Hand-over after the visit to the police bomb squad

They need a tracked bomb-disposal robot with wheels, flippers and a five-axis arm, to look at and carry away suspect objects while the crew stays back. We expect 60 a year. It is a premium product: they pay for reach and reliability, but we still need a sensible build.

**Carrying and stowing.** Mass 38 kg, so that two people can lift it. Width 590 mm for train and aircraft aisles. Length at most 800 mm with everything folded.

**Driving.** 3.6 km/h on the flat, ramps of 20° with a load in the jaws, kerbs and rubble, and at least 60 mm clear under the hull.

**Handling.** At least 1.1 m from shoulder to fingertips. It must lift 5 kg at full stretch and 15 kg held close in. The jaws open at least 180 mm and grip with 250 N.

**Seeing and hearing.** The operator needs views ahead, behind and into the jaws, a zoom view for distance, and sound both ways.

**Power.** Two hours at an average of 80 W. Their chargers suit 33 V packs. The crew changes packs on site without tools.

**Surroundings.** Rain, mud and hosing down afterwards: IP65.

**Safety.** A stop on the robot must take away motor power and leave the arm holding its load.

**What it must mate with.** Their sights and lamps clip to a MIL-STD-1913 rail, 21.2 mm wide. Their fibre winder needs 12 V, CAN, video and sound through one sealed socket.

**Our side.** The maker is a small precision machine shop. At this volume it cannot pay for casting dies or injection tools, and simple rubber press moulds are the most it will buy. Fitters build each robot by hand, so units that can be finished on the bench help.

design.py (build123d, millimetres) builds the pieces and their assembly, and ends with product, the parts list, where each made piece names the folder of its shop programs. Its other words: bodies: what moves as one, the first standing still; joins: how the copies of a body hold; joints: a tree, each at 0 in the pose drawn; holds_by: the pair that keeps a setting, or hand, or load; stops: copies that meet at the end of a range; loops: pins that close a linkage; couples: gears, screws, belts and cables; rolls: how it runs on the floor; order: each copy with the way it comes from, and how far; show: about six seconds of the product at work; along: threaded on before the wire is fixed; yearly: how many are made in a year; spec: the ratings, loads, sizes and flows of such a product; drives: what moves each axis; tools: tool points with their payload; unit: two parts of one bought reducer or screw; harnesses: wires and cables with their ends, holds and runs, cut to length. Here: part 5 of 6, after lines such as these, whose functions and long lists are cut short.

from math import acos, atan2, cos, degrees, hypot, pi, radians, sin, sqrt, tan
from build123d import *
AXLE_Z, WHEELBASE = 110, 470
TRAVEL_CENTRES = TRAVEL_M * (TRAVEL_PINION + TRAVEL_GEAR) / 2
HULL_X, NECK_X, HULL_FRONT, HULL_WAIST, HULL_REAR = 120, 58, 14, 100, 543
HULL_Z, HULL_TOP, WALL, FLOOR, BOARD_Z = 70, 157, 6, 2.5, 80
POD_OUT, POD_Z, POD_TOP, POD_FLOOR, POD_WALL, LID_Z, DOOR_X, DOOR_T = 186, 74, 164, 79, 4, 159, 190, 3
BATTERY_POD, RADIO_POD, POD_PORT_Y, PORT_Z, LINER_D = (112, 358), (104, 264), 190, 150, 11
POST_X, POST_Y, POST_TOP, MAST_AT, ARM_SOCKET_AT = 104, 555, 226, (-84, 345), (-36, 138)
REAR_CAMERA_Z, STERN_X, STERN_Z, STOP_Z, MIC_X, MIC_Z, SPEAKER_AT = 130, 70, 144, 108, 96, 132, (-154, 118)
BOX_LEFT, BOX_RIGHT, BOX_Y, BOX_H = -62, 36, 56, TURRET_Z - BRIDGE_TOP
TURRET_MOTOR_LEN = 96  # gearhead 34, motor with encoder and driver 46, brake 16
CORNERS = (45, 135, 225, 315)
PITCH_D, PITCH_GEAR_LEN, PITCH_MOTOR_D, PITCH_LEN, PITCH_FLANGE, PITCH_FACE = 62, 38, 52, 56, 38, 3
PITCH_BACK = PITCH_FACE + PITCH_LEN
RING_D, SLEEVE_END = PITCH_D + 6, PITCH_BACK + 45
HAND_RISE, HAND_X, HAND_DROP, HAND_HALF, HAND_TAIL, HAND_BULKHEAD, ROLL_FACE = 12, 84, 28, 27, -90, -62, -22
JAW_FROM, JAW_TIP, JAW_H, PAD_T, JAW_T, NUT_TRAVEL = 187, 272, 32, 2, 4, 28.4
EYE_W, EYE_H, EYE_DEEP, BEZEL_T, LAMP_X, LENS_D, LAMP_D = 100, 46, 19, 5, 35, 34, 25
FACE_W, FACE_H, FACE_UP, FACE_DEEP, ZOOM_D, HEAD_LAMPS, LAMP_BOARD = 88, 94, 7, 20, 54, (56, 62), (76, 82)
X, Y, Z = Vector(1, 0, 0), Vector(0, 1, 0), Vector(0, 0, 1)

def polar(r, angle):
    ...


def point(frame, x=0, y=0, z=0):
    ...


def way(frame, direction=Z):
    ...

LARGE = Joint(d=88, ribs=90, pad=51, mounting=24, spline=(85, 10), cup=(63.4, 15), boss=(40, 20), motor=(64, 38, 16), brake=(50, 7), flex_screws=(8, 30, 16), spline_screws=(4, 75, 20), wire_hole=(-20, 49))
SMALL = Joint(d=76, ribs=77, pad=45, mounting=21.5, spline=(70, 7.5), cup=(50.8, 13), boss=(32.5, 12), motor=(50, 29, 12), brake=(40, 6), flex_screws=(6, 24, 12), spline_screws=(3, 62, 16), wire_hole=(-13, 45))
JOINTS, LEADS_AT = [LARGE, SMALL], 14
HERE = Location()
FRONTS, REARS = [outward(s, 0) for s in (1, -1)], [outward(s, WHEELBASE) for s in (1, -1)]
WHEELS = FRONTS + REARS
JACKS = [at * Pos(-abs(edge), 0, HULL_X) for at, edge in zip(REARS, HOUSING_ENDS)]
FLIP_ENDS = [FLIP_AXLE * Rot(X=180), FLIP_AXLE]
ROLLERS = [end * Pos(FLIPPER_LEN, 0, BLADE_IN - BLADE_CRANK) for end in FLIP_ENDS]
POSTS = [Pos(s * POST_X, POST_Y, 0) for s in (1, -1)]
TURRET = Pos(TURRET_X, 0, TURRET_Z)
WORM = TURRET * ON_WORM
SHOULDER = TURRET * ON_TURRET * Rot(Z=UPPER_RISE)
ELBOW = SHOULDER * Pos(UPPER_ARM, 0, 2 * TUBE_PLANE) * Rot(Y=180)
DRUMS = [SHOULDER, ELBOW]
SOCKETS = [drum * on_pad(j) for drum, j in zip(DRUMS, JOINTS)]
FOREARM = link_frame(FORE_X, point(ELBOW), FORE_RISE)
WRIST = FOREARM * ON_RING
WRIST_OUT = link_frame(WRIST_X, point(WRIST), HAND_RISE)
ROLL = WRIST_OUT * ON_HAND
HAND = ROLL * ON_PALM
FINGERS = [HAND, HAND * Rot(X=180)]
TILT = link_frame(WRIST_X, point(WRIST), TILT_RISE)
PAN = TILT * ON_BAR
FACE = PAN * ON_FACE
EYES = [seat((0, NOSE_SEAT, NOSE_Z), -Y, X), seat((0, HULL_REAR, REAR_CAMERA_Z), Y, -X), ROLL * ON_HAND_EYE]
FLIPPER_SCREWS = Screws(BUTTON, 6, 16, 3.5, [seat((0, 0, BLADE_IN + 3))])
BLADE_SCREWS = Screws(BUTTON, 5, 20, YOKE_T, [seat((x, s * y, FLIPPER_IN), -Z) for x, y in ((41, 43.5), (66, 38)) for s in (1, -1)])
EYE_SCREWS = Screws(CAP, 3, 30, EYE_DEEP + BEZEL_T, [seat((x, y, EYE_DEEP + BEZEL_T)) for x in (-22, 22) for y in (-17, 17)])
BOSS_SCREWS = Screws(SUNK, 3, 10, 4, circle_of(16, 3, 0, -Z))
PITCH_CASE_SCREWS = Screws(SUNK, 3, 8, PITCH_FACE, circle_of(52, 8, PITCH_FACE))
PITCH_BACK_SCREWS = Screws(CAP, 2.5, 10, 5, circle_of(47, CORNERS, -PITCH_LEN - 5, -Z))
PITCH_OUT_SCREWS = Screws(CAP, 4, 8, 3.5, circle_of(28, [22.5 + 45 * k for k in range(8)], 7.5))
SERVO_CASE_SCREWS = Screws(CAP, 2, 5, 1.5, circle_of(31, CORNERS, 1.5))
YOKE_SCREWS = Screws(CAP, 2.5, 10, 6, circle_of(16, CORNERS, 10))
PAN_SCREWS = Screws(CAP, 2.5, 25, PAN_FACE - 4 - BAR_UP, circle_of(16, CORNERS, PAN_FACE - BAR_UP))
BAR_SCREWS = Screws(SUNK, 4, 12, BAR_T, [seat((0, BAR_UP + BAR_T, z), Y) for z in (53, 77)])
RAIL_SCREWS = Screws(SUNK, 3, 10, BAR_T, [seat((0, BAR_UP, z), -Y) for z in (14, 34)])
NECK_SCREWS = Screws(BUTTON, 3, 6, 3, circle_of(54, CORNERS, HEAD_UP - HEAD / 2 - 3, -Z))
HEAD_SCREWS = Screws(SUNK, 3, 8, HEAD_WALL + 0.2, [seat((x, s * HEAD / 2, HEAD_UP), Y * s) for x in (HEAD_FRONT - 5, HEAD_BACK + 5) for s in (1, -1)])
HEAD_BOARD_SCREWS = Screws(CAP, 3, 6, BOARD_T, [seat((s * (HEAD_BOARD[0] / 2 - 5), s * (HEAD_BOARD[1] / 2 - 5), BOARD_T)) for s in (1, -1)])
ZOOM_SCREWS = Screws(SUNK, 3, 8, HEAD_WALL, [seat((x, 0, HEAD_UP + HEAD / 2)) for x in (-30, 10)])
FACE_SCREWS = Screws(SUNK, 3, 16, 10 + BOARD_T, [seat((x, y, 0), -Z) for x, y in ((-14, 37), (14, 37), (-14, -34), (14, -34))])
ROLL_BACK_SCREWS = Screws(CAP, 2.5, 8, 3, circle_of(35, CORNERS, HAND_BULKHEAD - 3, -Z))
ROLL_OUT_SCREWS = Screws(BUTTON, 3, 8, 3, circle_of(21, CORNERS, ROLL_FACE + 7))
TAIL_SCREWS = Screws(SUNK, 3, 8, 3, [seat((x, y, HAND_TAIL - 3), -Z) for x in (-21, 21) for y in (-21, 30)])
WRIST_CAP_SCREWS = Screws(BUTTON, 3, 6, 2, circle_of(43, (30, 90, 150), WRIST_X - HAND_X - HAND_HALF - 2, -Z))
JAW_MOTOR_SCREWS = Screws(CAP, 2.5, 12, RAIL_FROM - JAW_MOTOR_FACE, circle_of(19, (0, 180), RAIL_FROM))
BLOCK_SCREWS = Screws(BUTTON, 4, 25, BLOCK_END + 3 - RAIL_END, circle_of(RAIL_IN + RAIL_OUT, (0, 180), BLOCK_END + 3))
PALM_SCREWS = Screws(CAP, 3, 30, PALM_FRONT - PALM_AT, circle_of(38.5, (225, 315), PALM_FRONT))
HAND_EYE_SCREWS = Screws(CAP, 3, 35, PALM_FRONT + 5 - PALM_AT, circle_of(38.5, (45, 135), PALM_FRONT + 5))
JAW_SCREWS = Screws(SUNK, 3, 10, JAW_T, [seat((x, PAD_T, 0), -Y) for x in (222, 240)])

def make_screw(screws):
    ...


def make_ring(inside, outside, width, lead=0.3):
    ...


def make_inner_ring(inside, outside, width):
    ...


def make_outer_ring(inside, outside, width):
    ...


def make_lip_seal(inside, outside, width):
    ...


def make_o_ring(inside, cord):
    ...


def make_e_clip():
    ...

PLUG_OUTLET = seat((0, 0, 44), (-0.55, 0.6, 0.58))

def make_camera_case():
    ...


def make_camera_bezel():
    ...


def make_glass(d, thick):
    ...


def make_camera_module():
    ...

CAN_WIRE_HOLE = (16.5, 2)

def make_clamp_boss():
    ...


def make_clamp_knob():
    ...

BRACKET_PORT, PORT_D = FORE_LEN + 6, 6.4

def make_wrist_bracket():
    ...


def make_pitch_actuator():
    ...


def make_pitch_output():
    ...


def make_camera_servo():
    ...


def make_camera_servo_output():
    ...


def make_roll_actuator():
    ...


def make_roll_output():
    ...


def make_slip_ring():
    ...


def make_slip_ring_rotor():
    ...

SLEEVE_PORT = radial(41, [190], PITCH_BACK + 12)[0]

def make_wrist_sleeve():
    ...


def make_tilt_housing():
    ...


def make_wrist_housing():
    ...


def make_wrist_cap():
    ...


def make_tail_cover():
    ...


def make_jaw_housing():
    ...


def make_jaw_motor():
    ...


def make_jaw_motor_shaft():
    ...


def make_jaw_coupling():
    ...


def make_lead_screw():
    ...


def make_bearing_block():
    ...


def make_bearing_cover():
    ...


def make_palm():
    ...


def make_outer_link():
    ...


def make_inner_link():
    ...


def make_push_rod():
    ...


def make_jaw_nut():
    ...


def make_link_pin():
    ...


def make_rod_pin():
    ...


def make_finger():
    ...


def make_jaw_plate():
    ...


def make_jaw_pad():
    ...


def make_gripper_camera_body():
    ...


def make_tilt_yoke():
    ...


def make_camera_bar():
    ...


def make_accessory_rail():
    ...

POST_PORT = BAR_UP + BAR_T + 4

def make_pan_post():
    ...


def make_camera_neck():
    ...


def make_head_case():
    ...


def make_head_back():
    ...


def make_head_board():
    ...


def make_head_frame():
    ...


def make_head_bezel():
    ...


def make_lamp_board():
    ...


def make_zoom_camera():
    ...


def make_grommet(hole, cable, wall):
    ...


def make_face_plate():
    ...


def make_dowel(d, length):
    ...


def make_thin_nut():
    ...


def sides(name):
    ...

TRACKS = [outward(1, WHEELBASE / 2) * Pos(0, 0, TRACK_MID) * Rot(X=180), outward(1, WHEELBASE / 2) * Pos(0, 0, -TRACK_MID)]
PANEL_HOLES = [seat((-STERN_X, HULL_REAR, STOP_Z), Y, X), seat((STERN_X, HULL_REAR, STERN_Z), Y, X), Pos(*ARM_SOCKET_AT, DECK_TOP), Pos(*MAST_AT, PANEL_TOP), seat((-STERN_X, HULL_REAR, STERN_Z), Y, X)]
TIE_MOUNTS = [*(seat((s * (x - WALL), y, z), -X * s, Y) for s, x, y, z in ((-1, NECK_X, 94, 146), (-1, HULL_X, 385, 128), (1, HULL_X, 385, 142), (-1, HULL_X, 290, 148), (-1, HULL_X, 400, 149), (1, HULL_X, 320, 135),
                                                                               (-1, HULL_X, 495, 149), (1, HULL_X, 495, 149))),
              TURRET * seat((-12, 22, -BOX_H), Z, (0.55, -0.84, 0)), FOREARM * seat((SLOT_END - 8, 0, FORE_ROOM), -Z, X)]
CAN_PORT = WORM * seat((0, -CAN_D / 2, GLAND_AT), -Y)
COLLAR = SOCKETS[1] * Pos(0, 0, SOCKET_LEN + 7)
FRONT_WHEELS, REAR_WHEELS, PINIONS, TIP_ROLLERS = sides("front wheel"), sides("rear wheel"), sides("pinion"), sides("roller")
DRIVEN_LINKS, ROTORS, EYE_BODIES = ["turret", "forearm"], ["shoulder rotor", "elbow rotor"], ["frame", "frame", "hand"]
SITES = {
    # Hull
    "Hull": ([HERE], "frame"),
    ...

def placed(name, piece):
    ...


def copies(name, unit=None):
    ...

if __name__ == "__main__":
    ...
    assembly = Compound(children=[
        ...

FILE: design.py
        *placed("Clamp boss", make_clamp_boss()),  # Clamp boss
        *placed("Boss screw", make_screw(BOSS_SCREWS)),  # Boss screw
        *placed("Clamp knob", make_clamp_knob()),  # Clamp knob
        *placed("Wrist bracket", make_wrist_bracket()),  # Wrist bracket
        *placed("Spigot pin", make_dowel(4, 24)),  # Spigot pin
        *placed("Pitch actuator", make_pitch_actuator()),  # Pitch actuator
        *placed("Pitch O-ring", make_o_ring(PITCH_FLANGE, 1)),  # Pitch O-ring
        *placed("Pitch case screw", make_screw(PITCH_CASE_SCREWS)),  # Pitch case screw
        *placed("Pitch back screw", make_screw(PITCH_BACK_SCREWS)),  # Pitch back screw
        *placed("Pitch output", make_pitch_output()),  # Pitch output
        *placed("Pitch out screw", make_screw(PITCH_OUT_SCREWS)),  # Pitch out screw
        *placed("Wrist sleeve", make_wrist_sleeve()),  # Wrist sleeve
        *placed("Tilt housing", make_tilt_housing()),  # Tilt housing
        *placed("Sleeve grommet", make_grommet(10, 6, 2.5)),  # Sleeve grommet
        *placed("Wrist housing", make_wrist_housing()),  # Wrist housing
        *placed("Roll seal", make_lip_seal(44, 49, 3)),  # Roll seal
        *placed("Wrist cap", make_wrist_cap()),  # Wrist cap
        *placed("Wrist cap screw", make_screw(WRIST_CAP_SCREWS)),  # Wrist cap screw
        *placed("Tail cover", make_tail_cover()),  # Tail cover
        *placed("Tail screw", make_screw(TAIL_SCREWS)),  # Tail screw
        *placed("Roll actuator", make_roll_actuator()),  # Roll actuator
        *placed("Roll back screw", make_screw(ROLL_BACK_SCREWS)),  # Roll back screw
        *placed("Roll output", make_roll_output()),  # Roll output
        *placed("Roll out screw", make_screw(ROLL_OUT_SCREWS)),  # Roll out screw
        *placed("Slip ring", make_slip_ring()),  # Slip ring
        *placed("Slip ring rotor", make_slip_ring_rotor()),  # Slip ring rotor
        *placed("Jaw housing", make_jaw_housing()),  # Jaw housing
        *placed("Jaw motor", make_jaw_motor()),  # Jaw motor
        *placed("Jaw motor shaft", make_jaw_motor_shaft()),  # Jaw motor shaft
        *placed("Jaw motor screw", make_screw(JAW_MOTOR_SCREWS)),  # Jaw motor screw
        *placed("Jaw coupling", make_jaw_coupling()),  # Jaw coupling
        *placed("Lead screw", make_lead_screw()),  # Lead screw
        *placed("Thrust bearing inner", make_inner_ring(8, 22, 11)),  # Thrust bearing inner
        *placed("Thrust bearing outer", make_outer_ring(8, 22, 11)),  # Thrust bearing outer
        *placed("Screw lock nut", make_thin_nut()),  # Screw lock nut
        *placed("Bearing block", make_bearing_block()),  # Bearing block
        *placed("Bearing cover", make_bearing_cover()),  # Bearing cover
        *placed("Block screw", make_screw(BLOCK_SCREWS)),  # Block screw
        *placed("Palm", make_palm()),  # Palm
        *placed("Palm screw", make_screw(PALM_SCREWS)),  # Palm screw
        *placed("Jaw nut", make_jaw_nut()),  # Jaw nut
        *placed("Outer link", make_outer_link()),  # Outer link
        *placed("Inner link", make_inner_link()),  # Inner link
        *placed("Push rod", make_push_rod()),  # Push rod
        *placed("Finger", make_finger()),  # Finger
        *placed("Jaw plate", make_jaw_plate()),  # Jaw plate
        *placed("Jaw screw", make_screw(JAW_SCREWS)),  # Jaw screw
        *placed("Jaw pad", make_jaw_pad()),  # Jaw pad
        *placed("Link pin", make_link_pin()),  # Link pin
        *placed("Rod pin", make_rod_pin()),  # Rod pin
        *placed("Link clip", make_e_clip()),  # Link clip
        *placed("Rod clip", make_e_clip()),  # Rod clip
        *placed("Gripper camera body", make_gripper_camera_body()),  # Gripper camera body
        *placed("Hand eye screw", make_screw(HAND_EYE_SCREWS)),  # Hand eye screw
        *placed("Camera case", make_camera_case()),  # Camera case
        *placed("Camera module", make_camera_module()),  # Camera module
        *placed("Camera bezel", make_camera_bezel()),  # Camera bezel
        *placed("Eye screw", make_screw(EYE_SCREWS)),  # Eye screw
        *placed("Lens window", make_glass(LENS_D + 1.9, 3)),  # Lens window
        *placed("Lamp window", make_glass(LAMP_D + 1.9, 3)),  # Lamp window
        *placed("Camera servo", make_camera_servo()),  # Camera servo
        *placed("Servo O-ring", make_o_ring(22, 1)),  # Servo O-ring
        *placed("Servo case screw", make_screw(SERVO_CASE_SCREWS)),  # Servo case screw
        *placed("Camera servo output", make_camera_servo_output()),  # Camera servo output
        *placed("Tilt yoke", make_tilt_yoke()),  # Tilt yoke
        *placed("Yoke screw", make_screw(YOKE_SCREWS)),  # Yoke screw
        *placed("Camera bar", make_camera_bar()),  # Camera bar
        *placed("Bar screw", make_screw(BAR_SCREWS)),  # Bar screw
        *placed("Accessory rail", make_accessory_rail()),  # Accessory rail
        *placed("Rail screw", make_screw(RAIL_SCREWS)),  # Rail screw
        *placed("Pan post", make_pan_post()),  # Pan post
        *placed("Pan screw", make_screw(PAN_SCREWS)),  # Pan screw
        *placed("Camera neck", make_camera_neck()),  # Camera neck
        *placed("Neck screw", make_screw(NECK_SCREWS)),  # Neck screw
        *placed("Head case", make_head_case()),  # Head case
        *placed("Head back", make_head_back()),  # Head back
        *placed("Head board", make_head_board()),  # Head board
        *placed("Head board screw", make_screw(HEAD_BOARD_SCREWS)),  # Head board screw
        *placed("Head screw", make_screw(HEAD_SCREWS)),  # Head screw
        *placed("Zoom camera", make_zoom_camera()),  # Zoom camera

        *placed("Zoom screw", make_screw(ZOOM_SCREWS)),  # Zoom screw
        *placed("Head frame", make_head_frame()),  # Head frame
        *placed("Head bezel", make_head_bezel()),  # Head bezel
        *placed("Lamp board", make_lamp_board()),  # Lamp board
        *placed("Face screw", make_screw(FACE_SCREWS)),  # Face screw
        *placed("Lamp board spacer", make_ring(3.2, 6, 6, 0)),  # Lamp board spacer
        *placed("Face plate", make_face_plate()),  # Face plate
        *placed("Zoom window", make_glass(ZOOM_D + 2.9, 2)),  # Zoom window
        *placed("Lamp lens", make_glass(15.9, 3)),  # Lamp lens
    ])

# ================================================================ Product
ALLOY, HARD_ALLOY, STAINLESS, ACETAL = "aluminium 6061-T6", "aluminium 7075-T6", "stainless steel 303", "acetal (POM)"
GEAR_STEEL, PIN_STEEL = "alloy steel 42CrMo4", "stainless steel 420"  # bars bought quenched and tempered to 900 and 600 MPa yield
SPONGE = "foam"  # closed-cell EPDM
BELTING = "rubber NBR"
JOINTING = "rubber NBR"  # hard gasket sheet of aramid fibre bound in NBR
GREEN, BLACK, ANODISED = "#3a4a35 paint", "#1c1c20 paint", "black anodised aluminium"
TRAVEL_MOTOR = "brushless planetary gear motor 42 mm, 36 V 150 W, 36:1, with brake, Hall sensors and encoder"
FLIPPER_MOTOR = "brushless strain wave gear motor size 17, 36 V 90 W, 120:1, with brake, slip clutch and absolute encoder"
# Through 1520:1 the brake holds 152 N m; the loaded arm asks 70 N m on a side slope of 35 degrees.
TURRET_MOTOR = "brushless planetary servo gear motor 26 mm, 36 V 40 W, 38:1, with spring-applied brake 0.1 N m, multi-turn encoder and CAN driver"
WORM_SET = "worm reducer set, module 1.5, 40:1"
STRAIN_WAVE = "strain wave reducer set size 20, 160:1, 52 N m at 2000 rpm, 64 N m mean at low speed, 120 N m peak"
SHOULDER_STRAIN_WAVE = "strain wave reducer set size 25, 160:1, 87 N m at 2000 rpm, 140 N m mean at low speed, 229 N m peak"
SHOULDER_MOTOR = "frameless brushless motor 64 x 16, 36 V 100 W, 1.17 N m at 1.8 A rated, 1.9 N m at 3 A peak"  # through 160:1 at 70 %: 131 and 213 N m
JOINT_MOTOR = "frameless brushless motor 50 x 12, 36 V 100 W, 0.54 N m at 1.4 A rated, 1.15 N m at 3 A peak"  # through 160:1 at 70 %: 60 and 129 N m
# The brakes, wrist actuators and camera servos are built to order, shorter than stock units
SHOULDER_BRAKE = "thin spring-applied brake 50 mm, 33 V 3 W holding, 1.2 N m"  # 192 N m at the joint
JOINT_BRAKE = "thin spring-applied brake 40 mm, 33 V 3 W, 0.6 N m"
PITCH_ACTUATOR = "hollow-shaft strain wave actuator size 17, 36 V 60 W, 120:1, 36 N m rated at low speed, 70 N m peak, with brake, two encoders and CAN driver"  # 0.44 N m through 120:1 at 70 %
ROLL_ACTUATOR = "hollow-shaft strain wave actuator size 11, 36 V 20 W, 100:1, with brake, two encoders and CAN driver"
CAMERA_SERVO = "hollow-shaft strain wave servo size 8, 36 V 5 W, 100:1, with encoder and CAN driver"
JAW_MOTOR = "brushless planetary servo gear motor 26 mm, 36 V 20 W, 4 N m peak, with sealed square shaft, encoder and CAN driver"
SLIP_RING = "capsule slip ring 12.5 mm, 8 ways, 2 A"

SEALED = {"Hull-1": ["Battery pod-1", "Radio pod-1", "Nose-1", "Motor plate-1", "Cheek plate-1", "Antenna post-1", "Antenna post-2", "Camera case-2"], "Deck-1": ["Handle block-1"],
          "Nose-1": ["Motor plate-1", "Cheek plate-1", "Camera case-1"], "Left cheek-1": ["Motor plate-1", "Axle tube-1"], "Right cheek-1": ["Cheek plate-1", "Axle tube-2"],
          "Turret gearbox-1": ["Bridge-1", "Worm cover-1", "Can plate-1", "Turret ring-1"], "Can plate-1": ["Motor can-1"], "Turret-1": ["Turret spindle-1", "Turret cover-1", "Shoulder output hub-1"],
          "Shoulder drum-1": ["Shoulder bearing retainer-1", "Shoulder drum cap-1", "Tube socket-1"], "Drum-1": ["Bearing retainer-1", "Drum cap-1", "Tube socket-2"],
          "Elbow flange-1": ["Output hub-1", "Forearm-1"], "Forearm-1": ["Forearm cover-1"],
          "Wrist sleeve-1": ["Pitch actuator-1", "Tilt housing-1"], "Wrist housing-1": ["Wrist cap-1", "Tail cover-1"], "Jaw housing-1": ["Palm-1"],
          **{f"Camera bezel-{k}": [f"Camera case-{k}"] for k in (1, 2, 3)}, "Gripper camera body-1": ["Camera case-3"],
          "Head case-1": ["Camera neck-1", "Head back-1", "Head frame-1"], "Head frame-1": ["Head bezel-1"]}


def made(folder, material, finish, **more):
    return {"folder": folder, "material": material, "finish": finish, **more}


def bought(name, grams, finish, **more):
    return {"bought": name, "grams": grams, "finish": finish, **more}


def screws(pattern):
    """A4-80, or black class 12.9 in the reducers and flippers. Threadlocker locks and seals each thread."""
    return {"bought": pattern.name, "finish": "blackened steel" if pattern in (LARGE.flex_screws, LARGE.spline_screws, SMALL.flex_screws, SMALL.spline_screws, BLADE_SCREWS, FLIPPER_SCREWS) else "stainless steel"}


def thread(male, d, pitch, start, end):
    return {"male": male, "d": d, "pitch": pitch, "from": [0, 0, start], "to": [0, 0, end]}


def bodies():
    found = {"frame": []}
    for name, (units, body, *_) in SITES.items():
        for k in range(len(units)):
            found.setdefault(body if isinstance(body, str) else body[k], []).extend(copies(name, k))
    return found


def join(name, host, how):
    hosts = copies(host)
    return [[copy, hosts[k % len(hosts)], how] for k in range(len(SITES[name][0])) for copy in copies(name, k)]


def hinge(name, on, moves, frame, axis=Z, **more):
    return {"name": name, "type": "hinge", "on": on, "moves": moves, "at": point(frame), "axis": way(frame, axis), **more}


def put(names, unit=0, side=Z, travel=60, pick=slice(None)):
    """A step that brings copies of one unit from a side of that unit's frame."""
    names = names.split(" + ")
    return [{"put": [copy for name in names for copy in copies(name, unit)[pick]], "from": way(SITES[names[0]][0][unit], side), "travel": travel}]


def bearing(name, unit, side, index=0, travel=60):
    return put(f"{name} inner + {name} outer", unit, side, travel, slice(index, index + 1))


def screw(name, unit=0, pick=slice(None), travel=22):
    """Steps that drive copies along their own axes, those of one direction together."""
    units, _, places = SITES[name]
    sets = {}
    for copy, at in list(zip(copies(name, unit), places))[pick]:
        sets.setdefault(tuple(way(units[unit] * at)), []).append(copy)
    return [{"put": batch, "from": list(direction), "travel": travel} for direction, batch in sets.items()]


def socket_screws(k):
    """They lie close along the tube, and come in from its side while the collar is slid back."""
    return [{"put": [copy], "path": [way(SOCKETS[k], Z * 42), way(SOCKETS[k], Vector(polar(60, a)))], "aside": {"Tool collar-1": way(COLLAR, Z * 150)}} for copy, a in zip(copies("Socket screw", k), CORNERS)]


def skid_screws(k):
    """They come in through the skid's window, and the key through the hole below."""
    return [{"put": copies("Skid screw", k), "path": [[0, 0, -18], [30, 0, 0]]}]


def group(name, frame, side, travel, *steps):
    """Builds a unit on the bench, then brings it from a side of the frame."""
    return [{"group": name, "steps": sum(steps, [])}, {"put": [f"@{name}"], "from": way(frame, side), "travel": travel}]


FIRST, SECOND = slice(0, 1), slice(1, 2)
JAW_TURNS = 360 * NUT_TRAVEL / 1.25


def fit_travel_drive(k):
    side = sides("")[k]
    return [
        *group(side + "travel motor", HERE, Z, 110, put("Travel motor + Travel motor shaft", k), put("Motor mount", k), screw("Travel screw", k), put("Travel pinion", k)),
        *group(side + "axle cartridge", REARS[k], Z, 60, put("Axle housing", k), put("Housing gasket", k, -Z, 10), bearing("Axle bearing", k, -Z), put("Rear axle", k, Z, 90), bearing("Wheel bearing", k, Z),
               put("Seal collar", k, Z, 80), put("Axle seal", k, Z, 80), put("Axle key", k, X, 20),
               put("Travel gear", k, -Z), put("End washer", 2 * k, -Z), screw("Axle screw", k, FIRST)),
        *screw("Mount screw", k, travel=30), *screw("Housing screw", k),
        *group(side + "track jack", JACKS[k], Z, 30, put("Jack block", k), screw("Jack screw", k), screw("Jack nut", k)), *screw("Jack block screw", k)]


def fit_camera(k):
    name = ("front", "rear", "gripper")[k]
    return [*put("Camera case", k), *put("Camera module", k), *group(f"{name} bezel", EYES[k], Z, 40, put("Camera bezel", k), put("Lens window", k, -Z), put("Lamp window", k, -Z)), *screw("Eye screw", k, travel=35)]


def pulley_steps(k):
    return put("Drive pin", k) + put("Pulley", k, -Z) + screw("Pulley screw", k) + put("Pulley flange", k, -Z, 30, FIRST) + screw("Inner flange screw", k)


def fit_running_gear(k):
    side, steps = sides("")[k], []
    steps += put("Seal sleeve", k, Z, 150)
    steps += group(side + "front pulley", FRONTS[k], Z, 80, put("Front hub", k), bearing("Hub bearing", k, -Z), put("Hub spacer", k), bearing("Hub bearing", k, Z, 1), screw("Hub seal", k), pulley_steps(k)) + put("Axle nut", k, Z, 90)
    steps += group(side + "rear pulley", REARS[k], Z, 80, put("Rear hub", k), pulley_steps(k + 2)) + put("End washer", 2 * k + 1) + screw("Axle screw", k, SECOND)
    steps += group(side + "track", TRACKS[k], -Z, 140, put("Track cord", k), put("Track", k, Z, 40))
    for wheel in (k, k + 2):
        steps += put("Pulley flange", wheel, Z, 100, SECOND) + screw("Outer flange screw", wheel)
        steps += group((FRONT_WHEELS + REAR_WHEELS)[wheel] + " and tyre", WHEELS[wheel], Z, 100, put("Rim", wheel), put("Tyre", wheel, Z, 90), put("Bead ring", wheel), screw("Bead screw", wheel)) + put("Wheel nut", wheel, Z, 100) + screw("Jam screw", wheel)
    steps += put("Flipper sleeve", k, Z, 80) + group(side + "blade", FLIP_ENDS[k], Z, 60, put("Flipper yoke", k), put("Flipper", k), screw("Blade screw", k)) + put("End washer", 4 + k) + screw("Flipper screw", k)
    return steps + group(side + "tip roller", ROLLERS[k], -Z, 30, put("Roller", k), put("Roller bush", k), put("Roller axle", k, -Z), put("Roller spacer", k)) + put("Roller washer", k) + screw("Roller screw", k)


def own(name, k):
    """The shoulder's or the elbow's piece of that kind."""
    return name if k else f"Shoulder {name.lower()}"


def drum_steps(k):
    fit = lambda name, side=Z, travel=60: put(own(name, k), 0, side, travel)
    drive = lambda name, travel=22: screw(own(name, k), travel=travel)
    return [
        *fit("Drum"), *put("Drum bush", k, -Z, 10), *bearing("Joint bearing", k, -Z),
        *group(ROTORS[k].replace("rotor", "retainer"), DRUMS[k], -Z, 30, fit("Bearing retainer"), put("Joint seal", k)), *drive("Retainer screw"),
        *group(ROTORS[k].replace("rotor", "hub"), DRUMS[k], -Z, 30, fit("Output hub"), put("Bearing shim", k), put("Output dowel", k, -Z), put("Flex dowel", 2 * k), put("Flex dowel", 2 * k + 1)),
        *fit("Clamp disc", Z, 70), *fit("Flexspline", Z, 70), *drive("Flex screw", 70), *fit("Cable tube", Z, 80), *fit("Circular spline"),
        *group(ROTORS[k].replace("rotor", "motor"), DRUMS[k], Z, 60, fit("Motor carrier"), bearing("Rotor bearing", 2 * k, Z), fit("Stator"), fit("Rotor shaft"), fit("Rotor"), fit("Wave generator", -Z)),
        *drive("Spline screw", 55), *bearing("Rotor bearing", 2 * k + 1, Z), *fit("Brake plate"), *([] if k else screw("Brake plate screw")), *put(f"{own('Brake', k)} + {own('Brake disc', k)}"), *drive("Brake screw"),
        *put("Motor encoder ring", k), *fit("Board spacer"), *put("Joint board", k), *drive("Joint board screw"), *put("Joint encoder ring", k)]


def finger_steps(k):
    steps = put("Outer link + Inner link", k, X, 30)
    steps += group(sides("jaw")[k], FINGERS[k], X, 100, put("Finger", k), put("Jaw plate", k, -Y), screw("Jaw screw", k), put("Jaw pad", k, -Y))
    for pin in (2 * k, 2 * k + 1, 2 * k + 4, 2 * k + 5):
        steps += put("Link pin", pin, Z, 28) + put("Link clip", pin, -X, 10)
    return steps


def push_rod_steps(k):
    steps = [{"put": [copy], "path": [way(FINGERS[k], Z * 6 * s), way(HAND, X * 200)]} for copy, s in zip(copies("Push rod", k), (-1, 1))]
    for pin in (k, k + 2):
        steps += [{"put": copies("Rod pin", pin), "path": [way(HAND, Z * 31.5), way(HAND, X * 60)]}] + put("Rod clip", pin, -X, 10)
    return steps


ORDER = [
    *put("Hull"), *put("Stop button"), *put("Stop button nut", 0, -Z, 22), *fit_travel_drive(0), *fit_travel_drive(1),
    *group("battery bay", HERE, X, 80, put("Battery pod"), put("Skid", 0, -Z), skid_screws(0)),
    *group("radio bay", HERE, -X, 80, put("Radio pod"), put("Skid", 1, -Z), skid_screws(1), put("Skid stay", side=X), screw("Skid side screw"), put("Speaker", travel=15), put("Radio", travel=100), screw("Radio screw")),
    *screw("Pod screw", travel=14), *screw("Stay screw"), *screw("Port liner"),
    *group("flipper drive", HERE, X, 130, put("Flipper motor + Flipper motor shaft"), put("Motor plate", side=X), screw("Flip motor screw"), put("Flipper pinion")),
    *put("Nose", side=-Y, travel=80), *put("Cheek plate", side=-X), *screw("Nose screw"),
    *group("cross shaft", HERE, X, 380, put("Flipper shaft"), put("Flipper key", side=X), put("Flipper gear", travel=240)),
    *put("Left cheek", side=X, travel=240),
    *group("gusseted cheek", HERE, -X, 240, put("Right cheek"), *[put("Gusset", k, -X) + screw("Gusset screw", k, travel=35) for k in (0, 1)]), *screw("Bow screw"),
    *[step for k in (0, 1) for step in screw("Cheek screw", k, travel=35) + group(sides("axle tube")[k], FRONTS[k], Z, 220, put("Axle tube", k), put("Shaft bush", k, -Z, 20, FIRST))
      + screw("Axle tube screw", k) + put("Shaft O-ring", k, Z, 90) + put("Shaft bush", k, Z, 90, SECOND) + put("Microphone", k, Z, 12)
      + put("Post liner", k, Y, 12) + put("Antenna post", k, Y) + screw("Post screw", k, travel=35) + put("Antenna socket", k)],
    *put("Power switch"), *put("Panel nut", 3, -Z, 22), *put("Service socket"), *put("Panel nut", 0, -Z, 15), *fit_camera(0), *put("Bow bush", side=-Z, travel=8), *fit_camera(1),
    *[step for k in range(8) for step in put("Tie mount", k, Z, 10)], *put("Main board", travel=90), *screw("Main board screw"), *[step for k in range(3) for step in put("Drive board", k, Z, 90) + screw("Drive board screw", k)],
    *put("Deck gasket"),
    *group("deck", HERE, Z, 60, put("Deck"), put("Clinch nut", side=-Z), group("folding handle", HERE, Z, 20, put("Handle block"), put("Handle"), screw("Handle pin", travel=35)), screw("Handle screw"),
           put("Arm socket"), put("Panel nut", 1, -Z)), *screw("Deck screw"),
    *put("Radio gasket"), *put("Radio lid"), *screw("Radio lid screw"),
    *group("arm base", HERE, Z, 60, put("Turret gearbox"), bearing("Turret bearing", 0, Z), put("Turret ring"), screw("Turret ring screw"), put("Turret seal"), put("Turret spindle"), put("Wheel dowel", side=-Z),
           put("Worm wheel", side=-Z), screw("Worm wheel screw", travel=40), put("Worm", travel=130), bearing("Worm bearing", 0, -Z), bearing("Worm bearing", 0, Z, 1),
           group("turret drive", WORM, Z, 30, put("Turret motor + Turret motor shaft"), put("Can plate", side=-Z), put("Can liner", side=-Z), screw("Worm motor screw")), screw("Can plate screw"), screw("Thrust screw", travel=90), put("Grease plug"),
           put("Motor can", travel=130), screw("Can screw"), put("Can grommet"), group("bridge", HERE, -Z, 60, put("Bridge"), put("Tie mount", 8)), screw("Gearbox screw"), put("Lifting eye"), screw("Eyelet screw"), put("Tool holder"), screw("Holder screw")),
    *screw("Bridge screw"), *screw("Outrigger screw", 0, travel=28), *screw("Outrigger screw", 1, travel=28),
    *group("hatch", HERE, Z, 60, put("Hatch"), put("Hatch gasket", side=-Z), put("Mast"), put("Panel nut", 2, -Z)), *screw("Hatch screw"),
    *put("Worm shim", side=-Z), *put("Worm cover", side=-Y), *screw("Worm cover screw"), *group("turret column", HERE, Z, 60, put("Turret"), put("Column bush", side=-Z)), *screw("Turret screw", travel=14), *put("Arm plug"),
    *group("shoulder drum", SHOULDER, Z, 40, drum_steps(0)), *screw("Output screw", 0, travel=14),
    *group("arm tube", SOCKETS[0], Z, 40, put("Arm tube"), put("Tube socket", 0, -Z), put("Tool collar", side=-Z, travel=90), put("Tube socket", 1, -Z), screw("Tube screw", 0), screw("Tube screw", 1)), *socket_screws(0),
    *group("elbow drum", SOCKETS[1], -Z, 40, drum_steps(1)), *socket_screws(1), *screw("Collar screw"),
    *put("Elbow flange", side=-Z), *screw("Output screw", 1), *put("Forearm", side=-Z), *screw("Forearm screw", travel=45), *put("Tie mount", 9),
    *group("telescope", FOREARM, -Z, 50, put("Telescope tube"), put("Cable clip", 0, -Z, 70), put("Cable clip", 1), screw("Guide button"), put("Guide bush", side=X), put("Wiper", side=X),
           put("Wrist bracket", side=X), [{"put": copies("Spigot pin"), "from": way(FOREARM), "travel": 30, "aside": {name: way(FOREARM, -X * 60) for name in ("Guide bush-1", "Wiper-1")}}], put("Port grommet", travel=10)),
    *put("Pitch O-ring", side=-Z), *put("Pitch actuator + Pitch output", side=-Z), *screw("Pitch case screw"), *put("Wrist sleeve"),
    *put("Wrist housing", side=-Z), *put("Duct bush", side=-Z, travel=70), *screw("Pitch out screw", travel=65), *put("Roll seal"),
    *group("gripper", ROLL, Z, 120, put("Roll actuator + Roll output"), put("Slip ring + Slip ring rotor", side=-Z), put("Jaw housing"), screw("Roll out screw", travel=70),
           group("palm", ROLL, Z, 60, put("Palm"), put("Jaw motor + Jaw motor shaft", side=-Z), screw("Jaw motor screw", travel=80)),
           screw("Palm screw", travel=42), put("Gripper camera body", side=Y), screw("Hand eye screw", travel=47), put("Jaw coupling", travel=80),
           group("jaw screw", ROLL, Z, 70, put("Lead screw"), bearing("Thrust bearing", 0, -Z, 0, 80), put("Screw lock nut", side=-Z, travel=70), put("Bearing block", side=-Z, travel=80), put("Jaw nut", side=-X)),
           put("Bearing cover"), screw("Block screw", travel=28), finger_steps(0), finger_steps(1), push_rod_steps(0), push_rod_steps(1), put("Hand grommet", 0, travel=10), put("Hand grommet", 1, travel=10), fit_camera(2)),
    *screw("Roll back screw", travel=40),
    *group("tilt drive", WRIST, Z, 40, put("Camera servo + Camera servo output"), put("Servo O-ring"), put("Tilt housing"), screw("Servo case screw"), put("Sleeve grommet", travel=10)), *screw("Pitch back screw"),
    *put("Tilt yoke", travel=70), *screw("Yoke screw"),
    *group("main camera", TILT, Y, 40, put("Camera servo + Camera servo output", 1), put("Servo O-ring", 1), put("Camera neck", side=-Z), screw("Servo case screw", 1), put("Head case"), screw("Neck screw"),
           put("Zoom camera", side=X, travel=100), screw("Zoom screw"),
           group("camera face", FACE, Z, 30, put("Head bezel"), put("Zoom window", side=-Z), put("Lamp lens"), put("Face plate"), put("Lamp board", side=-Z), put("Lamp board spacer", side=-Z), put("Head frame", side=-Z), screw("Face screw")),
           screw("Head screw", pick=slice(2)), put("Pan post", side=-Z), put("Port grommet", 1, travel=10), put("Camera bar", side=-Y), screw("Pan screw", travel=30), put("Accessory rail", side=Y), screw("Rail screw")),
    *screw("Bar screw", travel=14),
    *group("head lid", PAN, -X, 30, put("Head back"), put("Head board"), screw("Head board screw")),
    *screw("Head screw", pick=slice(2, 4)), *put("Tail cover", side=-Z, travel=10), *screw("Tail screw", travel=10), *put("Wrist cap", side=-Z), *screw("Wrist cap screw"),
    *group("lined shoe", FOREARM, -Z, 40, put("Clamp shoe"), put("Shoe lining")),
    *group("telescope clamp", FOREARM, -Z, 60, put("Forearm cover"), put("Clamp boss"), screw("Boss screw")), *screw("Fore cover screw"), *put("Clamp knob"),
    *[step for k in (0, 1) for step in put(own("Drum cap", k)) + screw(own("Cap screw", k))], *put("Turret cover"), *screw("Slope screw"),
    *fit_running_gear(0), *fit_running_gear(1), *put("Antenna", 0, Z, 12), *put("Antenna", 1, Z, 12),
    *put("Battery", side=X, travel=180), *put("Battery gasket", side=X, travel=120), *put("Battery door", side=X, travel=120), *screw("Door screw"),
]

# ================================================================ Wiring
ARM_BUS = ["VM", "GND", "+12V", "RTN", "CANH", "CANL", "VID_P", "VID_N", "SCREEN"]
HULL_ARM_NETS = {"VM": "VARM", "+12V": "+12VA", "RTN": "GND", "SCREEN": "GND"}
FUSED_ARM_BUS, HEAD_BUS, HAND_BUS = ["VW", *ARM_BUS[1:]], ARM_BUS + ["GVID_P", "GVID_N"], ARM_BUS[:6] + ["GVID_P", "GVID_N"]
DRIVE_BUS, SERVICE_BUS = ["VM", "GND", "CANH", "CANL"], ["+12VS", "GND", "CANH", "CANL", "SVID_P", "SVID_N", "AUDIO"]
HULL_DRIVE_BUS = DRIVE_BUS + ["VSAFE"]
PHASES, BRAKE_LEADS, LAMP_LEADS, MIC_LEADS = ["U", "V", "W"], ["VM", "BRAKE"], ["LAMP", "GND"], ["MIC1", "GND", "MIC2", "GND"]
JOINT_LEADS, FEEDBACK = PHASES + BRAKE_LEADS, ["+3V3", "GND", "HALL1", "HALL2", "HALL3", "ENCA", "ENCB", "VB", "BRAKE"]


def camera_bus(which):
    """F front, R rear, G gripper, Z zoom, T to the transmitter."""
    return ["+12VC" if which in "FR" else "+12V", "RTN" if which in "GZ" else "GND", "CANH", "CANL", which + "VID_P", which + "VID_N"]


RADIO_BUS, ZOOM_BUS = camera_bus("T") + ["AUDIO"], camera_bus("Z") + ["PICK"]

# Rails     BAT 33 V, 13 A: battery > F1 15 A. VM 33 V, 12 A: through the stop relays K1 and K2 in series, 20 A DC.
#           VR, VL and VF are VM behind 8 A each, for the hull's drives (4.5 A rated, 10 A peak).
#           VSAFE, 0.3 A on F11 1 A, is taken between K1 and K2, where no motor can feed it. As VB, behind 0.5 A on each Drive board, it holds the hull's brakes open.
#           VARM is VM behind F2, 3 A, on AWG24 and 3 A contacts as far as the shoulder. The controller moves one joint at a time under full load.
#           VW is VARM behind the shoulder board's F1, 2 A: elbow, wrist, hand and camera drives, on AWG26 or more, the 2 A slip ring and contacts of 2 A or more.
#           12 V, 2.6 A: F3 > power switch > 3 A converter > four fuses. +12V, 0.9 A on F4 2 A: controller, relays and radio.
#           +12VC, 0.4 A on F8 1 A: front and rear cameras. +12VS, 0.5 A on F10 1 A: service socket.
#           +12VA, 0.8 A on F9 1 A: the arm's cameras. It returns by a wire of its own, RTN, so that GND carries the motors' 3 A only.
# Stop      The stop button and the watchdog drop K1, K2 and K5. VSAFE dies, and the hull's brakes close whatever their boards do.
#           K5 falls onto 2.35 ohm across VM: that takes the 40 J which the motors give back, and pulls VM down, so that the arm's brakes close too.
#           K1 closes first and charges VM from VSAFE through a diode and 10 ohm, 3.3 A at most; K2 bridges that at 90 %.
#           The controller reads VM and the button, and so finds a welded K2; a welded K1 blows F11.
# Hull      Travel and flipper motors, with brake, Hall sensors and encoder: a Drive board each, by the "... motor" and "... bus" harnesses.
#           Front camera: "Bow". Microphones: "Microphones". Rear camera and service socket: "Stern". Speaker and antennas hang on the radio.
# Arm       One bus of VM, 12 V, CAN and a video pair: "Arm socket", "Turret", "Upper arm", "Forearm", then slip ring and "Gripper", or Head board, "Pan" and "Zoom".
#           Shoulder and elbow motors and brakes: a Joint board each, which reads both encoder rings itself.
#           Turret, wrist, jaw and camera drives have their own drivers on the bus, which also work their brakes. The zoom camera switches the Lamp board.
# Video     The Head board's relay puts either the zoom or the gripper camera on the arm's pair. K3 and K4 on the Main board pick that, the front or the rear pair.
#           K6 passes it to the radio or, for the fibre winder, to the service socket; the sound goes to both.
# Pairs     CAN and video run as twisted pairs. Along the arm the video pairs are screened; SCREEN has its own pin, and meets GND on the Main board only.
# CAN       250 kbit/s, with 120 ohm at both ends of the trunk: Main board and Head board.
# Balance   A tilt sensor on the Main board gives the controller the slope, so that it stops the arm short of tipping.
COLOURS = {"GND": "black", "RTN": "brown", "SCREEN": "grey", "VW": "red", "VSAFE": "violet", "+12V": "orange", "+3V3": "orange", "CANH": "white", "CANL": "blue", "U": "brown", "V": "grey", "W": "violet", "BRAKE": "blue", "VM": "red", "VARM": "red", "VB": "red", "BAT": "red", "LAMP": "red"}
MAIN, OFF_BOARD = "Main board-1", {"fitted_in_place": True}


def header(board, ref, pins, **more):
    return {"board": board, "ref": ref, **more}, pins


def end(on, by, pins, frame, at, out, row=X, **more):
    return {"on": on, "by": by, "at": point(frame, *at), "out": way(frame, out), "row": way(frame, row), **more}, pins


def inline(by, body, pins, frame, at, along):
    return {"by": by, "body": body, "at": point(frame, *at), "along": way(frame, along)}, pins


def tie(k, bundle=3):
    return {"tie": f"Tie mount-{k}", "at": point(TIE_MOUNTS[k - 1], 0, 0, 4.1 + bundle / 2), "along": way(TIE_MOUNTS[k - 1], X)}


def hold(frame, at, along, **more):
    return {"at": point(frame, *at), "along": way(frame, along), **more}


def gripped(name, unit=0, z=0):
    return hold(SITES[name][0][unit], (0, 0, z), Z, by=f"{name}-{unit + 1}")


def via(frame, *points):
    return [point(frame, *p) for p in points]


def twisted_pair(a, b, cores, size, on_arm, screened):
    """The arm's pairs twist with its joints."""
    kind, d = ("2x0.08 screened", 1.6) if screened else ("2x0.34", 2.3) if size == W22 else ("2x0.08", 1.2)
    return {"kind": f"{kind} twisted pair, thin-wall PTFE" + " torsion robot cable" * on_arm, "d": d, "from": a, "to": b, "cores": cores}


def harness(name, after, ends, runs, links, holds=None, nets=None, cables=()):
    """A link (from, to, supply wire, signal wire, amps) joins the pins that carry the same net at both ends. nets: what the first end calls a net."""
    wires, cables, nets = [], list(cables), nets or {}
    for a, b, heavy, light, amps in links:
        pairs = {}
        for pin, net in enumerate(ends[b][1], 1):
            if net in ends[a][1]:
                first = ends[a][1].index(ends[b][1][0]) if ends[a][1].count(net) > 1 else 0
                source, label = ends[a][1].index(net, first) + 1, f"{nets[net]}>{net}" if net in nets else net
                rail = "+12V" if net.startswith("+12V") else net
                load = {"+12V": min(amps, 0.8), "RTN": min(amps, 0.8), "VB": 0.1, "VSAFE": 0.1, "BRAKE": 0.1, "COIL": 0.1}.get(rail, amps if net in ("VM", "VW", "BAT", "GND", "KEY", "ON", "LAMP", *PHASES) else 0.05)
                colour = COLOURS.get(rail, ("yellow", "green")[pin % 2])
                pair = "VID_" if net == "SCREEN" else net[:-1]
                if pair.endswith(("CAN", "VID_")):
                    pairs.setdefault(pair, []).append([label, str(source), str(pin), colour, load])
                else:
                    wires.append([label, f"{a}.{source}", f"{b}.{pin}", f"{heavy if load > 0.1 else light} {colour}", load])
        on_arm = "SCREEN" in ends[a][1]
        cables += [twisted_pair(a, b, cores, light, on_arm, on_arm and pair != "CAN") for pair, cores in pairs.items()]
    return {"name": name, "after": after, "ends": {k: v[0] for k, v in ends.items()}, "holds": holds or {}, "runs": runs, "wires": wires, "cables": cables}


def covered(cover, *run):
    return {"via": list(run), "cover": cover}


def camera_plug(k, which, **more):
    return end(f"Camera module-{k + 1}", "JST GH 6", camera_bus(which), EYES[k], (0, 10, 2), -Z, **more)


def motor_harness(name, board, motor, phases, sensors, phase_way, sensor_way):
    return [harness(f"{name} motor", BOARDS_IN, {"board": header(board, "J2", PHASES), "motor": end(motor, "lead", PHASES, HERE, *phases)},
                    [covered("twisted", "board", *phase_way, "motor")], [("board", "motor", W18, W18, 4.5)]),
            harness(f"{name} motor sensors", BOARDS_IN, {"board": header(board, "J3", FEEDBACK), "motor": end(motor, "lead", FEEDBACK, HERE, *sensors)},
                    [covered("braid", "board", *sensor_way, "motor")], [("board", "motor", W26, W26, 0.1)])]


W14, W18, W22, W24, W26, W28 = "AWG14 silicone", "AWG18 silicone", "AWG22 PTFE", "AWG24 PTFE", "AWG26 PTFE", "AWG28 PTFE"
BOARDS_IN, RADIO_TOP, WHIP = "Drive board screw-12", POD_FLOOR + 34, []
DRUM_WAYS = [[(35, -10, 79), (33, -18, 60), (43, *LARGE.wire_hole)], [(30.5, -9, 70), (30, -11, 55), (37, *SMALL.wire_hole)]]
HARNESSES = [
    harness("Battery", BOARDS_IN, {"main": header(MAIN, "J1", ["GND", "BAT"], **OFF_BOARD), "pack": end("Battery-1", "XT60", ["GND", "BAT"], HERE, (DOOR_X - 12, 198, 108), Z, Y, after="Battery-1")},
            [["main", 185, [76, 204, 142], [108, POD_PORT_Y, PORT_Z], [130, POD_PORT_Y, PORT_Z + 2], [148, 191, 156], [165, 193, 155], "pack"]], [("main", "pack", W14, W14, 13)]),
    *[harness(f"{name} bus", BOARDS_IN, {"main": header(MAIN, ref, HULL_DRIVE_BUS, keyed="all carry the same bus"), "drive": header(f"Drive board-{k + 1}", "J1", HULL_DRIVE_BUS)},
              [["main", length, top, "drive"]], [("main", "drive", W18, W22, 4.5)], nets={"VM": "V" + name[0]})
      for k, (name, ref, length, top) in enumerate((("Left", "J5", 75, [-53, 305, 122]), ("Right", "J4", 75, [36, 305, 122]), ("Flipper", "J6", 65, [42, 187, 120])))],
    *motor_harness("Left", "Drive board-1", "Travel motor-1", ((-24, 492, AXLE_Z), -Y), ((-44, 492, AXLE_Z), -Y), [160, [-28, 390, 132], [-26, 430, 138]], [165, [-60, 390, 130], [-52, 430, 137]]),
    *motor_harness("Right", "Drive board-2", "Travel motor-2", ((24, 408, AXLE_Z), -Y), ((44, 428, AXLE_Z + 20), Z), [80, [52, 376, 120]], [115, [36, 385, 138], [42, 414, 146]]),
    *motor_harness("Flipper", "Drive board-3", "Flipper motor-1", ((-8, 82, AXLE_Z), Y), ((-34, 74, AXLE_Z), Y), [70, [4, 116, 119]], [145, [36, 118, 128], [-14, 100, 130]]),
    harness("Bow", "Camera case-1", {"main": header(MAIN, "J8", camera_bus("F"), keyed="by length", after=BOARDS_IN, **OFF_BOARD), "eye": camera_plug(0, "F")},
            [covered("braid", "main", 140, [-50, 170, 126], "t", 100, [-22, 55, 148], "bush", 62, "eye")], [("main", "eye", W26, W28, 0.2)], {"t": {**tie(1), "after": BOARDS_IN}, "bush": {**gripped("Bow bush", 0, WALL / 2), "after": "Bow bush-1"}}),
    harness("Microphones", BOARDS_IN, {"main": header(MAIN, "J11", MIC_LEADS, **OFF_BOARD), **{f"mic{k + 1}": end(f"Microphone-{k + 1}", "solder", MIC_LEADS[2 * k:2 * k + 2], HERE, (s * MIC_X, HULL_WAIST + 9, MIC_Z), Y) for k, s in enumerate((1, -1))}},
            [covered("twisted", "main", 210, [-40, 176, 104], [10, 152, 112], [80, 138, 128], "mic1"), covered("twisted", "main", 125, [-78, 170, 118], "mic2")], [("main", f"mic{k}", W26, W26, 0.01) for k in (1, 2)]),
    harness("Switches", BOARDS_IN, {"j2": header(MAIN, "J2", ["+12V", "COIL"]), "j3": header(MAIN, "J3", ["KEY", "ON"]), "stop": end("Stop button-1", "solder", ["+12V", "COIL"], PANEL_HOLES[0], (0, 0, -26), -Z, pitch=5),
                                    "power": end("Power switch-1", "solder", ["KEY", "ON"], PANEL_HOLES[4], (0, 0, -26), -Z, pitch=5)},
            [["j2", 50, "a"], ["j3", 60, "a"], covered("braid", "a", 90, "t", 100, [-82, 420, 138], "b"), ["b", 65, "stop"], ["b", 60, "power"]], [("j2", "stop", W22, W22, 0.1), ("j3", "power", W22, W22, 1.1)],
            {"a": hold(HERE, (-86, 305, 118), Y), "t": tie(2), "b": hold(HERE, (-74, 462, 137), Y)}),
    harness("Stern", BOARDS_IN, {"j9": header(MAIN, "J9", camera_bus("R"), keyed="by length", **OFF_BOARD), "j12": header(MAIN, "J12", SERVICE_BUS), "eye": camera_plug(1, "R"),
                                 "socket": end("Service socket-1", "solder", SERVICE_BUS, PANEL_HOLES[1], (0, 0, -13), -Z, pitch=1.8)},
            [["j9", 90, "s"], ["j12", 95, "s"], covered("braid", "s", 70, "t", 105, [78, 425, 144], "b"), ["b", 105, [8, 505, 142], "eye"], ["b", 65, "socket"]], [("j9", "eye", W26, W28, 0.2), ("j12", "socket", W24, W26, 0.5)],
            {"s": tie(6, 4), "t": tie(3, 4), "b": hold(HERE, (56, 468, 144), Y)}),
    harness("Radio", BOARDS_IN, {"main": header(MAIN, "J10", RADIO_BUS, keyed="by colour", **OFF_BOARD), "radio": end("Radio-1", "JST PH 7", RADIO_BUS, HERE, (-164, 160, RADIO_TOP), Z, Y)},
            [covered("braid", "main", 175, [-82, 202, 136], [-108, POD_PORT_Y, PORT_Z], [-132, POD_PORT_Y, PORT_Z], "radio")], [("main", "radio", W24, W28, 0.7)]),
    harness("Speaker", BOARDS_IN, {"radio": end("Radio-1", "JST PH 2", ["SP1", "SP2"], HERE, (-170, 220, RADIO_TOP - 14), Y), "speaker": end("Speaker-1", "lead", ["SP1", "SP2"], HERE, (SPEAKER_AT[0], 248, SPEAKER_AT[1]), -Y)},
            [["radio", 39, "speaker"]], [("radio", "speaker", W26, W26, 0.3)]),
    harness("Antennas", BOARDS_IN, {**{f"rf{k}": end("Radio-1", "SMA", WHIP, HERE, (-168, 177 + 12 * k, RADIO_TOP), Z, keyed="by colour", **OFF_BOARD) for k in (1, 2, 3)},
                                    **{f"whip{k + 1}": end(f"Antenna socket-{k + 1}", "solder", WHIP, POSTS[k], (0, 0, POST_TOP - 10), -Z, after=f"Antenna post-{k + 1}") for k in (0, 1)}, "whip3": end("Mast-1", "SMA", WHIP, PANEL_HOLES[3], (0, 0, -10), -Z)},
            [["rf1", 50, "port"], ["rf2", 45, "port"], ["rf3", 41, "port"], ["port", 115, [-110, POD_PORT_Y + 26, PORT_Z - 8], [-94, 236, 144], "a", 115, "b"], ["a", 105, [-92, 318, 118], [-86, 334, 112], "whip3"],
             ["b", 100, "c", 128, [-POST_X, 530, PORT_Z], [-POST_X, 546, PORT_Z], [-POST_X, POST_Y + 1, PORT_Z + 14], "whip2"],
             ["b", 135, [-80, 426, 150], [-30, 428, 146], "m", 140, [80, 448, 150], "d", 128, [POST_X, 530, PORT_Z], [POST_X, 546, PORT_Z], [POST_X, POST_Y + 1, PORT_Z + 14], "whip1"]], [],
            {"port": hold(HERE, (-136, POD_PORT_Y + 25, PORT_Z - 7), X), "a": tie(4, 4), "b": tie(5), "m": hold(HERE, (10, WHEELBASE - TRAVEL_CENTRES, AXLE_Z + 21), X, tie="Travel motor-2"), "c": tie(7, 2), "d": tie(8, 2)},
            cables=[{"kind": "RG178 coax", "d": 1.8, "from": f"rf{k}", "to": f"whip{k}"} for k in (1, 2, 3)]),
    harness("Arm socket", BOARDS_IN, {"main": header(MAIN, "J7", ARM_BUS), "socket": end("Arm socket-1", "JST PA 9", ARM_BUS, PANEL_HOLES[2], (0, 0, -13), -Z, keyed="by colour")},
            [covered("braid", "main", 130, [-18, 186, 136], [-24, 164, 132], [-32, 148, 120], "socket")], [("main", "socket", W24, W28, 3)], nets=HULL_ARM_NETS),
    harness("Turret", "Can plate screw-2", {
        "plug": end("Arm socket-1", "push-pull 9", ARM_BUS, PANEL_HOLES[2] * PLUG_OUTLET, (0, 0, 40), Z, drawn="Arm plug-1"), "strip": inline("strip", "frame", ARM_BUS, CAN_PORT, (0, 0, -10), -Z),
        "motor": end("Turret motor-1", "JST PA 4", DRIVE_BUS, WORM, (-3, 7, BOX_Y + 12 + TURRET_MOTOR_LEN), Z), "shoulder": header("Joint board-1", "J1", ARM_BUS, keyed="both carry the same bus", after="Output screw-6", **OFF_BOARD)},
        [["plug", 85, [-84, 176, 250], [-108, 172, 236], "gland", 10, "strip"], ["strip", 26, "motor"],
         ["strip", 180, *via(WORM, (7, -2, 174), (17, 1, 165), (17, 2, 145), (*CAN_WIRE_HOLE, 72), (*CAN_WIRE_HOLE, 46)), "floor", 140, *via(TURRET, (-2, 3, -36), (0, 0, -24), (5, 0, -8), (0, 6, 2), (-7, 0, 10), (0, -7, 18), (7, 0, 26), (0, 5, 34)), "column"],
         covered("sleeve", "column", 147, *via(SHOULDER, (0, 0, -12), (0, 0, 30), (1, 0, LARGE.board_at), (-5, 0, LARGE.board_at + 7.5)), "shoulder")],
        [("strip", "motor", W24, W28, 0.5), ("strip", "shoulder", W24, W28, 3)],
        {"gland": gripped("Can grommet"), "floor": tie(9), "column": gripped("Column bush", 0, 4)},
        cables=[{"kind": "4x2x0.25 screened twisted pair robot cable", "d": 6, "from": "plug", "to": "strip", "cores": [[net, str(k), str(k), COLOURS.get(net, "green"), 3 if k < 3 else 0.5] for k, net in enumerate(ARM_BUS, 1)]}]),
    *[harness(f"{name} motor", own("Spline screw", k) + "-12", {
        "board": header(f"Joint board-{k + 1}", "J3", JOINT_LEADS, after=own("Joint board screw", k) + "-3", **OFF_BOARD), "stator": end(own("Stator", k) + "-1", "lead", PHASES, DRUMS[k] * Rot(Z=LEADS_AT), (j.stator / 2, 0, j.stack_end - 2), X, Y),
        "brake": end(own("Brake", k) + "-1", "lead", BRAKE_LEADS, DRUMS[k] * Rot(Z=30), (j.brake / 2, 0, j.brake_at + 3), X, Y, after=own("Brake screw", k) + "-2")},
        [["board", to_stator, *via(DRUMS[k], (x, 7, j.board_at - 5)), "stator"], ["board", to_brake, *via(DRUMS[k], (x - 2, 13, j.board_at - 1)), "brake"]], [("board", "stator", W24, W24, 3), ("board", "brake", W26, W26, 0.1)])
      for k, (name, j, x, to_stator, to_brake) in enumerate((("Shoulder", LARGE, 36.5, 38, 33), ("Elbow", SMALL, 31.5, 33, 29)))],
    harness("Upper arm", "Collar screw-2", {name: header(f"Joint board-{k + 1}", "J2", FUSED_ARM_BUS, keyed="both carry the same bus", **OFF_BOARD) for k, name in enumerate(("shoulder", "elbow"))},
            [["shoulder", 60, *via(SHOULDER, *DRUM_WAYS[0]), "a"], covered("sleeve", "a", 474, "b"), ["elbow", 48, *via(ELBOW, *DRUM_WAYS[1]), "b"]], [("shoulder", "elbow", W24, W28, 2)],
            {"a": gripped("Drum bush", 0, 2), "b": gripped("Drum bush", 1, 2)}),

    harness("Forearm", "Wrist sleeve-1", {
        "elbow": header("Joint board-2", "J1", ARM_BUS, keyed="both carry the same bus", **OFF_BOARD), "splice": inline("splice", "slide", HEAD_BUS, WRIST * SLEEVE_PORT, (0, 0, -14), -Z),
        "pitch": end("Pitch actuator-1", "JST PH 4", DRIVE_BUS, WRIST, (0, 11.5, PITCH_BACK), Z, keyed="all carry the same bus", **OFF_BOARD),
        "tilt": end("Camera servo-1", "JST PH 4", DRIVE_BUS, WRIST, (0, -11.5, SLEEVE_END - 26), -Z, keyed="all carry the same bus", **OFF_BOARD),
        "roll": end("Roll actuator-1", "JST PH 4", DRIVE_BUS, ROLL, (0, -14.5, HAND_BULKHEAD), -Z, keyed="all carry the same bus", **OFF_BOARD),
        "ring": end("Slip ring-1", "lead", HAND_BUS, ROLL, (0, 0, HAND_BULKHEAD - 15.3), -Z, pitch=1.4),
        "head": header("Head board-1", "J1", HEAD_BUS, **OFF_BOARD)},
        [covered("sleeve", "elbow", 145, *via(ELBOW, (-5, 0, SMALL.board_at + 7.5), (1, 0, SMALL.board_at), (0, 0, 30), (0, 0, -8)), *via(FOREARM, (0, 0, 30), (9, 0, 22)), "root"),
         ["root", 189, *via(FOREARM, (60, -9, 21), (98, -10, 21), (114, 0, 14.5), (98, 10.5, 8), (60, 11, 7)), "tail", 101, *via(FOREARM, (22, 0, 6), (40, -11, 6)), "front",
          99, *via(FOREARM, (122, 1, 13), (158, 2, 14.5), (BRACKET_PORT, 14, 14.5)), "port"],
         covered("sleeve", "port", 99, *via(FOREARM, (176, 40, 30)), "fork", 33, "gland"), ["gland", 14, "splice"], ["splice", 21, "pitch"], ["splice", 18, "tilt"],
         ["splice", 126, *via(WRIST, (0, 0, PITCH_LEN), (0, 0, 0)), *via(WRIST_OUT, (0, 1, -16), (-14, 1, -29)), "duct", 70, "rear"], ["rear", 22, "ring"], ["rear", 55, *via(ROLL, (10, 2, -80), (5, -13, -77)), "roll"],
         covered("sleeve", "fork", 55, "strap", 150, *via(TILT, (-26, -16, 135), (-24, 4, 168), (-10, 36, 170)), "post"),
         ["post", 175, *via(PAN, (0, -7, POST_PORT), (0, 0, 56), (0, 0, 84), (-8, 8, 94), (-28, 28, 90), (-48, 8, 92)), "head"]],
        [("elbow", "splice", W24, W28, 1.5), ("splice", "pitch", W26, W28, 0.6), ("splice", "tilt", W26, W28, 0.15), ("splice", "roll", W26, W28, 0.4), ("splice", "ring", W26, W28, 0.5),
         ("splice", "head", W26, W28, 0.75)],
        {"root": tie(10), "tail": gripped("Cable clip", 0), "front": gripped("Cable clip", 1), "port": gripped("Port grommet", 0), "gland": gripped("Sleeve grommet"),
         "fork": hold(FOREARM, (226, 50, 76), Vector(0.85, 0.12, 0.5)), "duct": gripped("Duct bush", 0, 2), "rear": hold(ROLL, (0, 16, -86), Y),
         "strap": hold(WRIST, (*polar(22.5, 225), SLEEVE_END - 4), Z, tie="Tilt housing-1"), "post": gripped("Port grommet", 1)}),
    harness("Pan", "Zoom screw-2", {"servo": end("Camera servo-2", "JST PH 4", DRIVE_BUS, PAN, (-18, 0, 81), -X, Y, after="Neck screw-4"), "board": header("Head board-1", "J2", DRIVE_BUS)},
            [["servo", 92, *via(PAN, (-36, -20, 82), (-46, -30, 92), (-54, -24, 106)), "board"]], [("servo", "board", W26, W28, 0.15)]),
    harness("Zoom", "Zoom screw-2", {"zoom": end("Zoom camera-1", "JST GH 7", ZOOM_BUS, PAN, (-46, 10, 108), -X, Y), "board": header("Head board-1", "J3", ZOOM_BUS)},
            [["zoom", 70, *via(PAN, (-60, 24, 116), (-56, 18, 136)), "board"]], [("zoom", "board", W26, W28, 0.6)]),
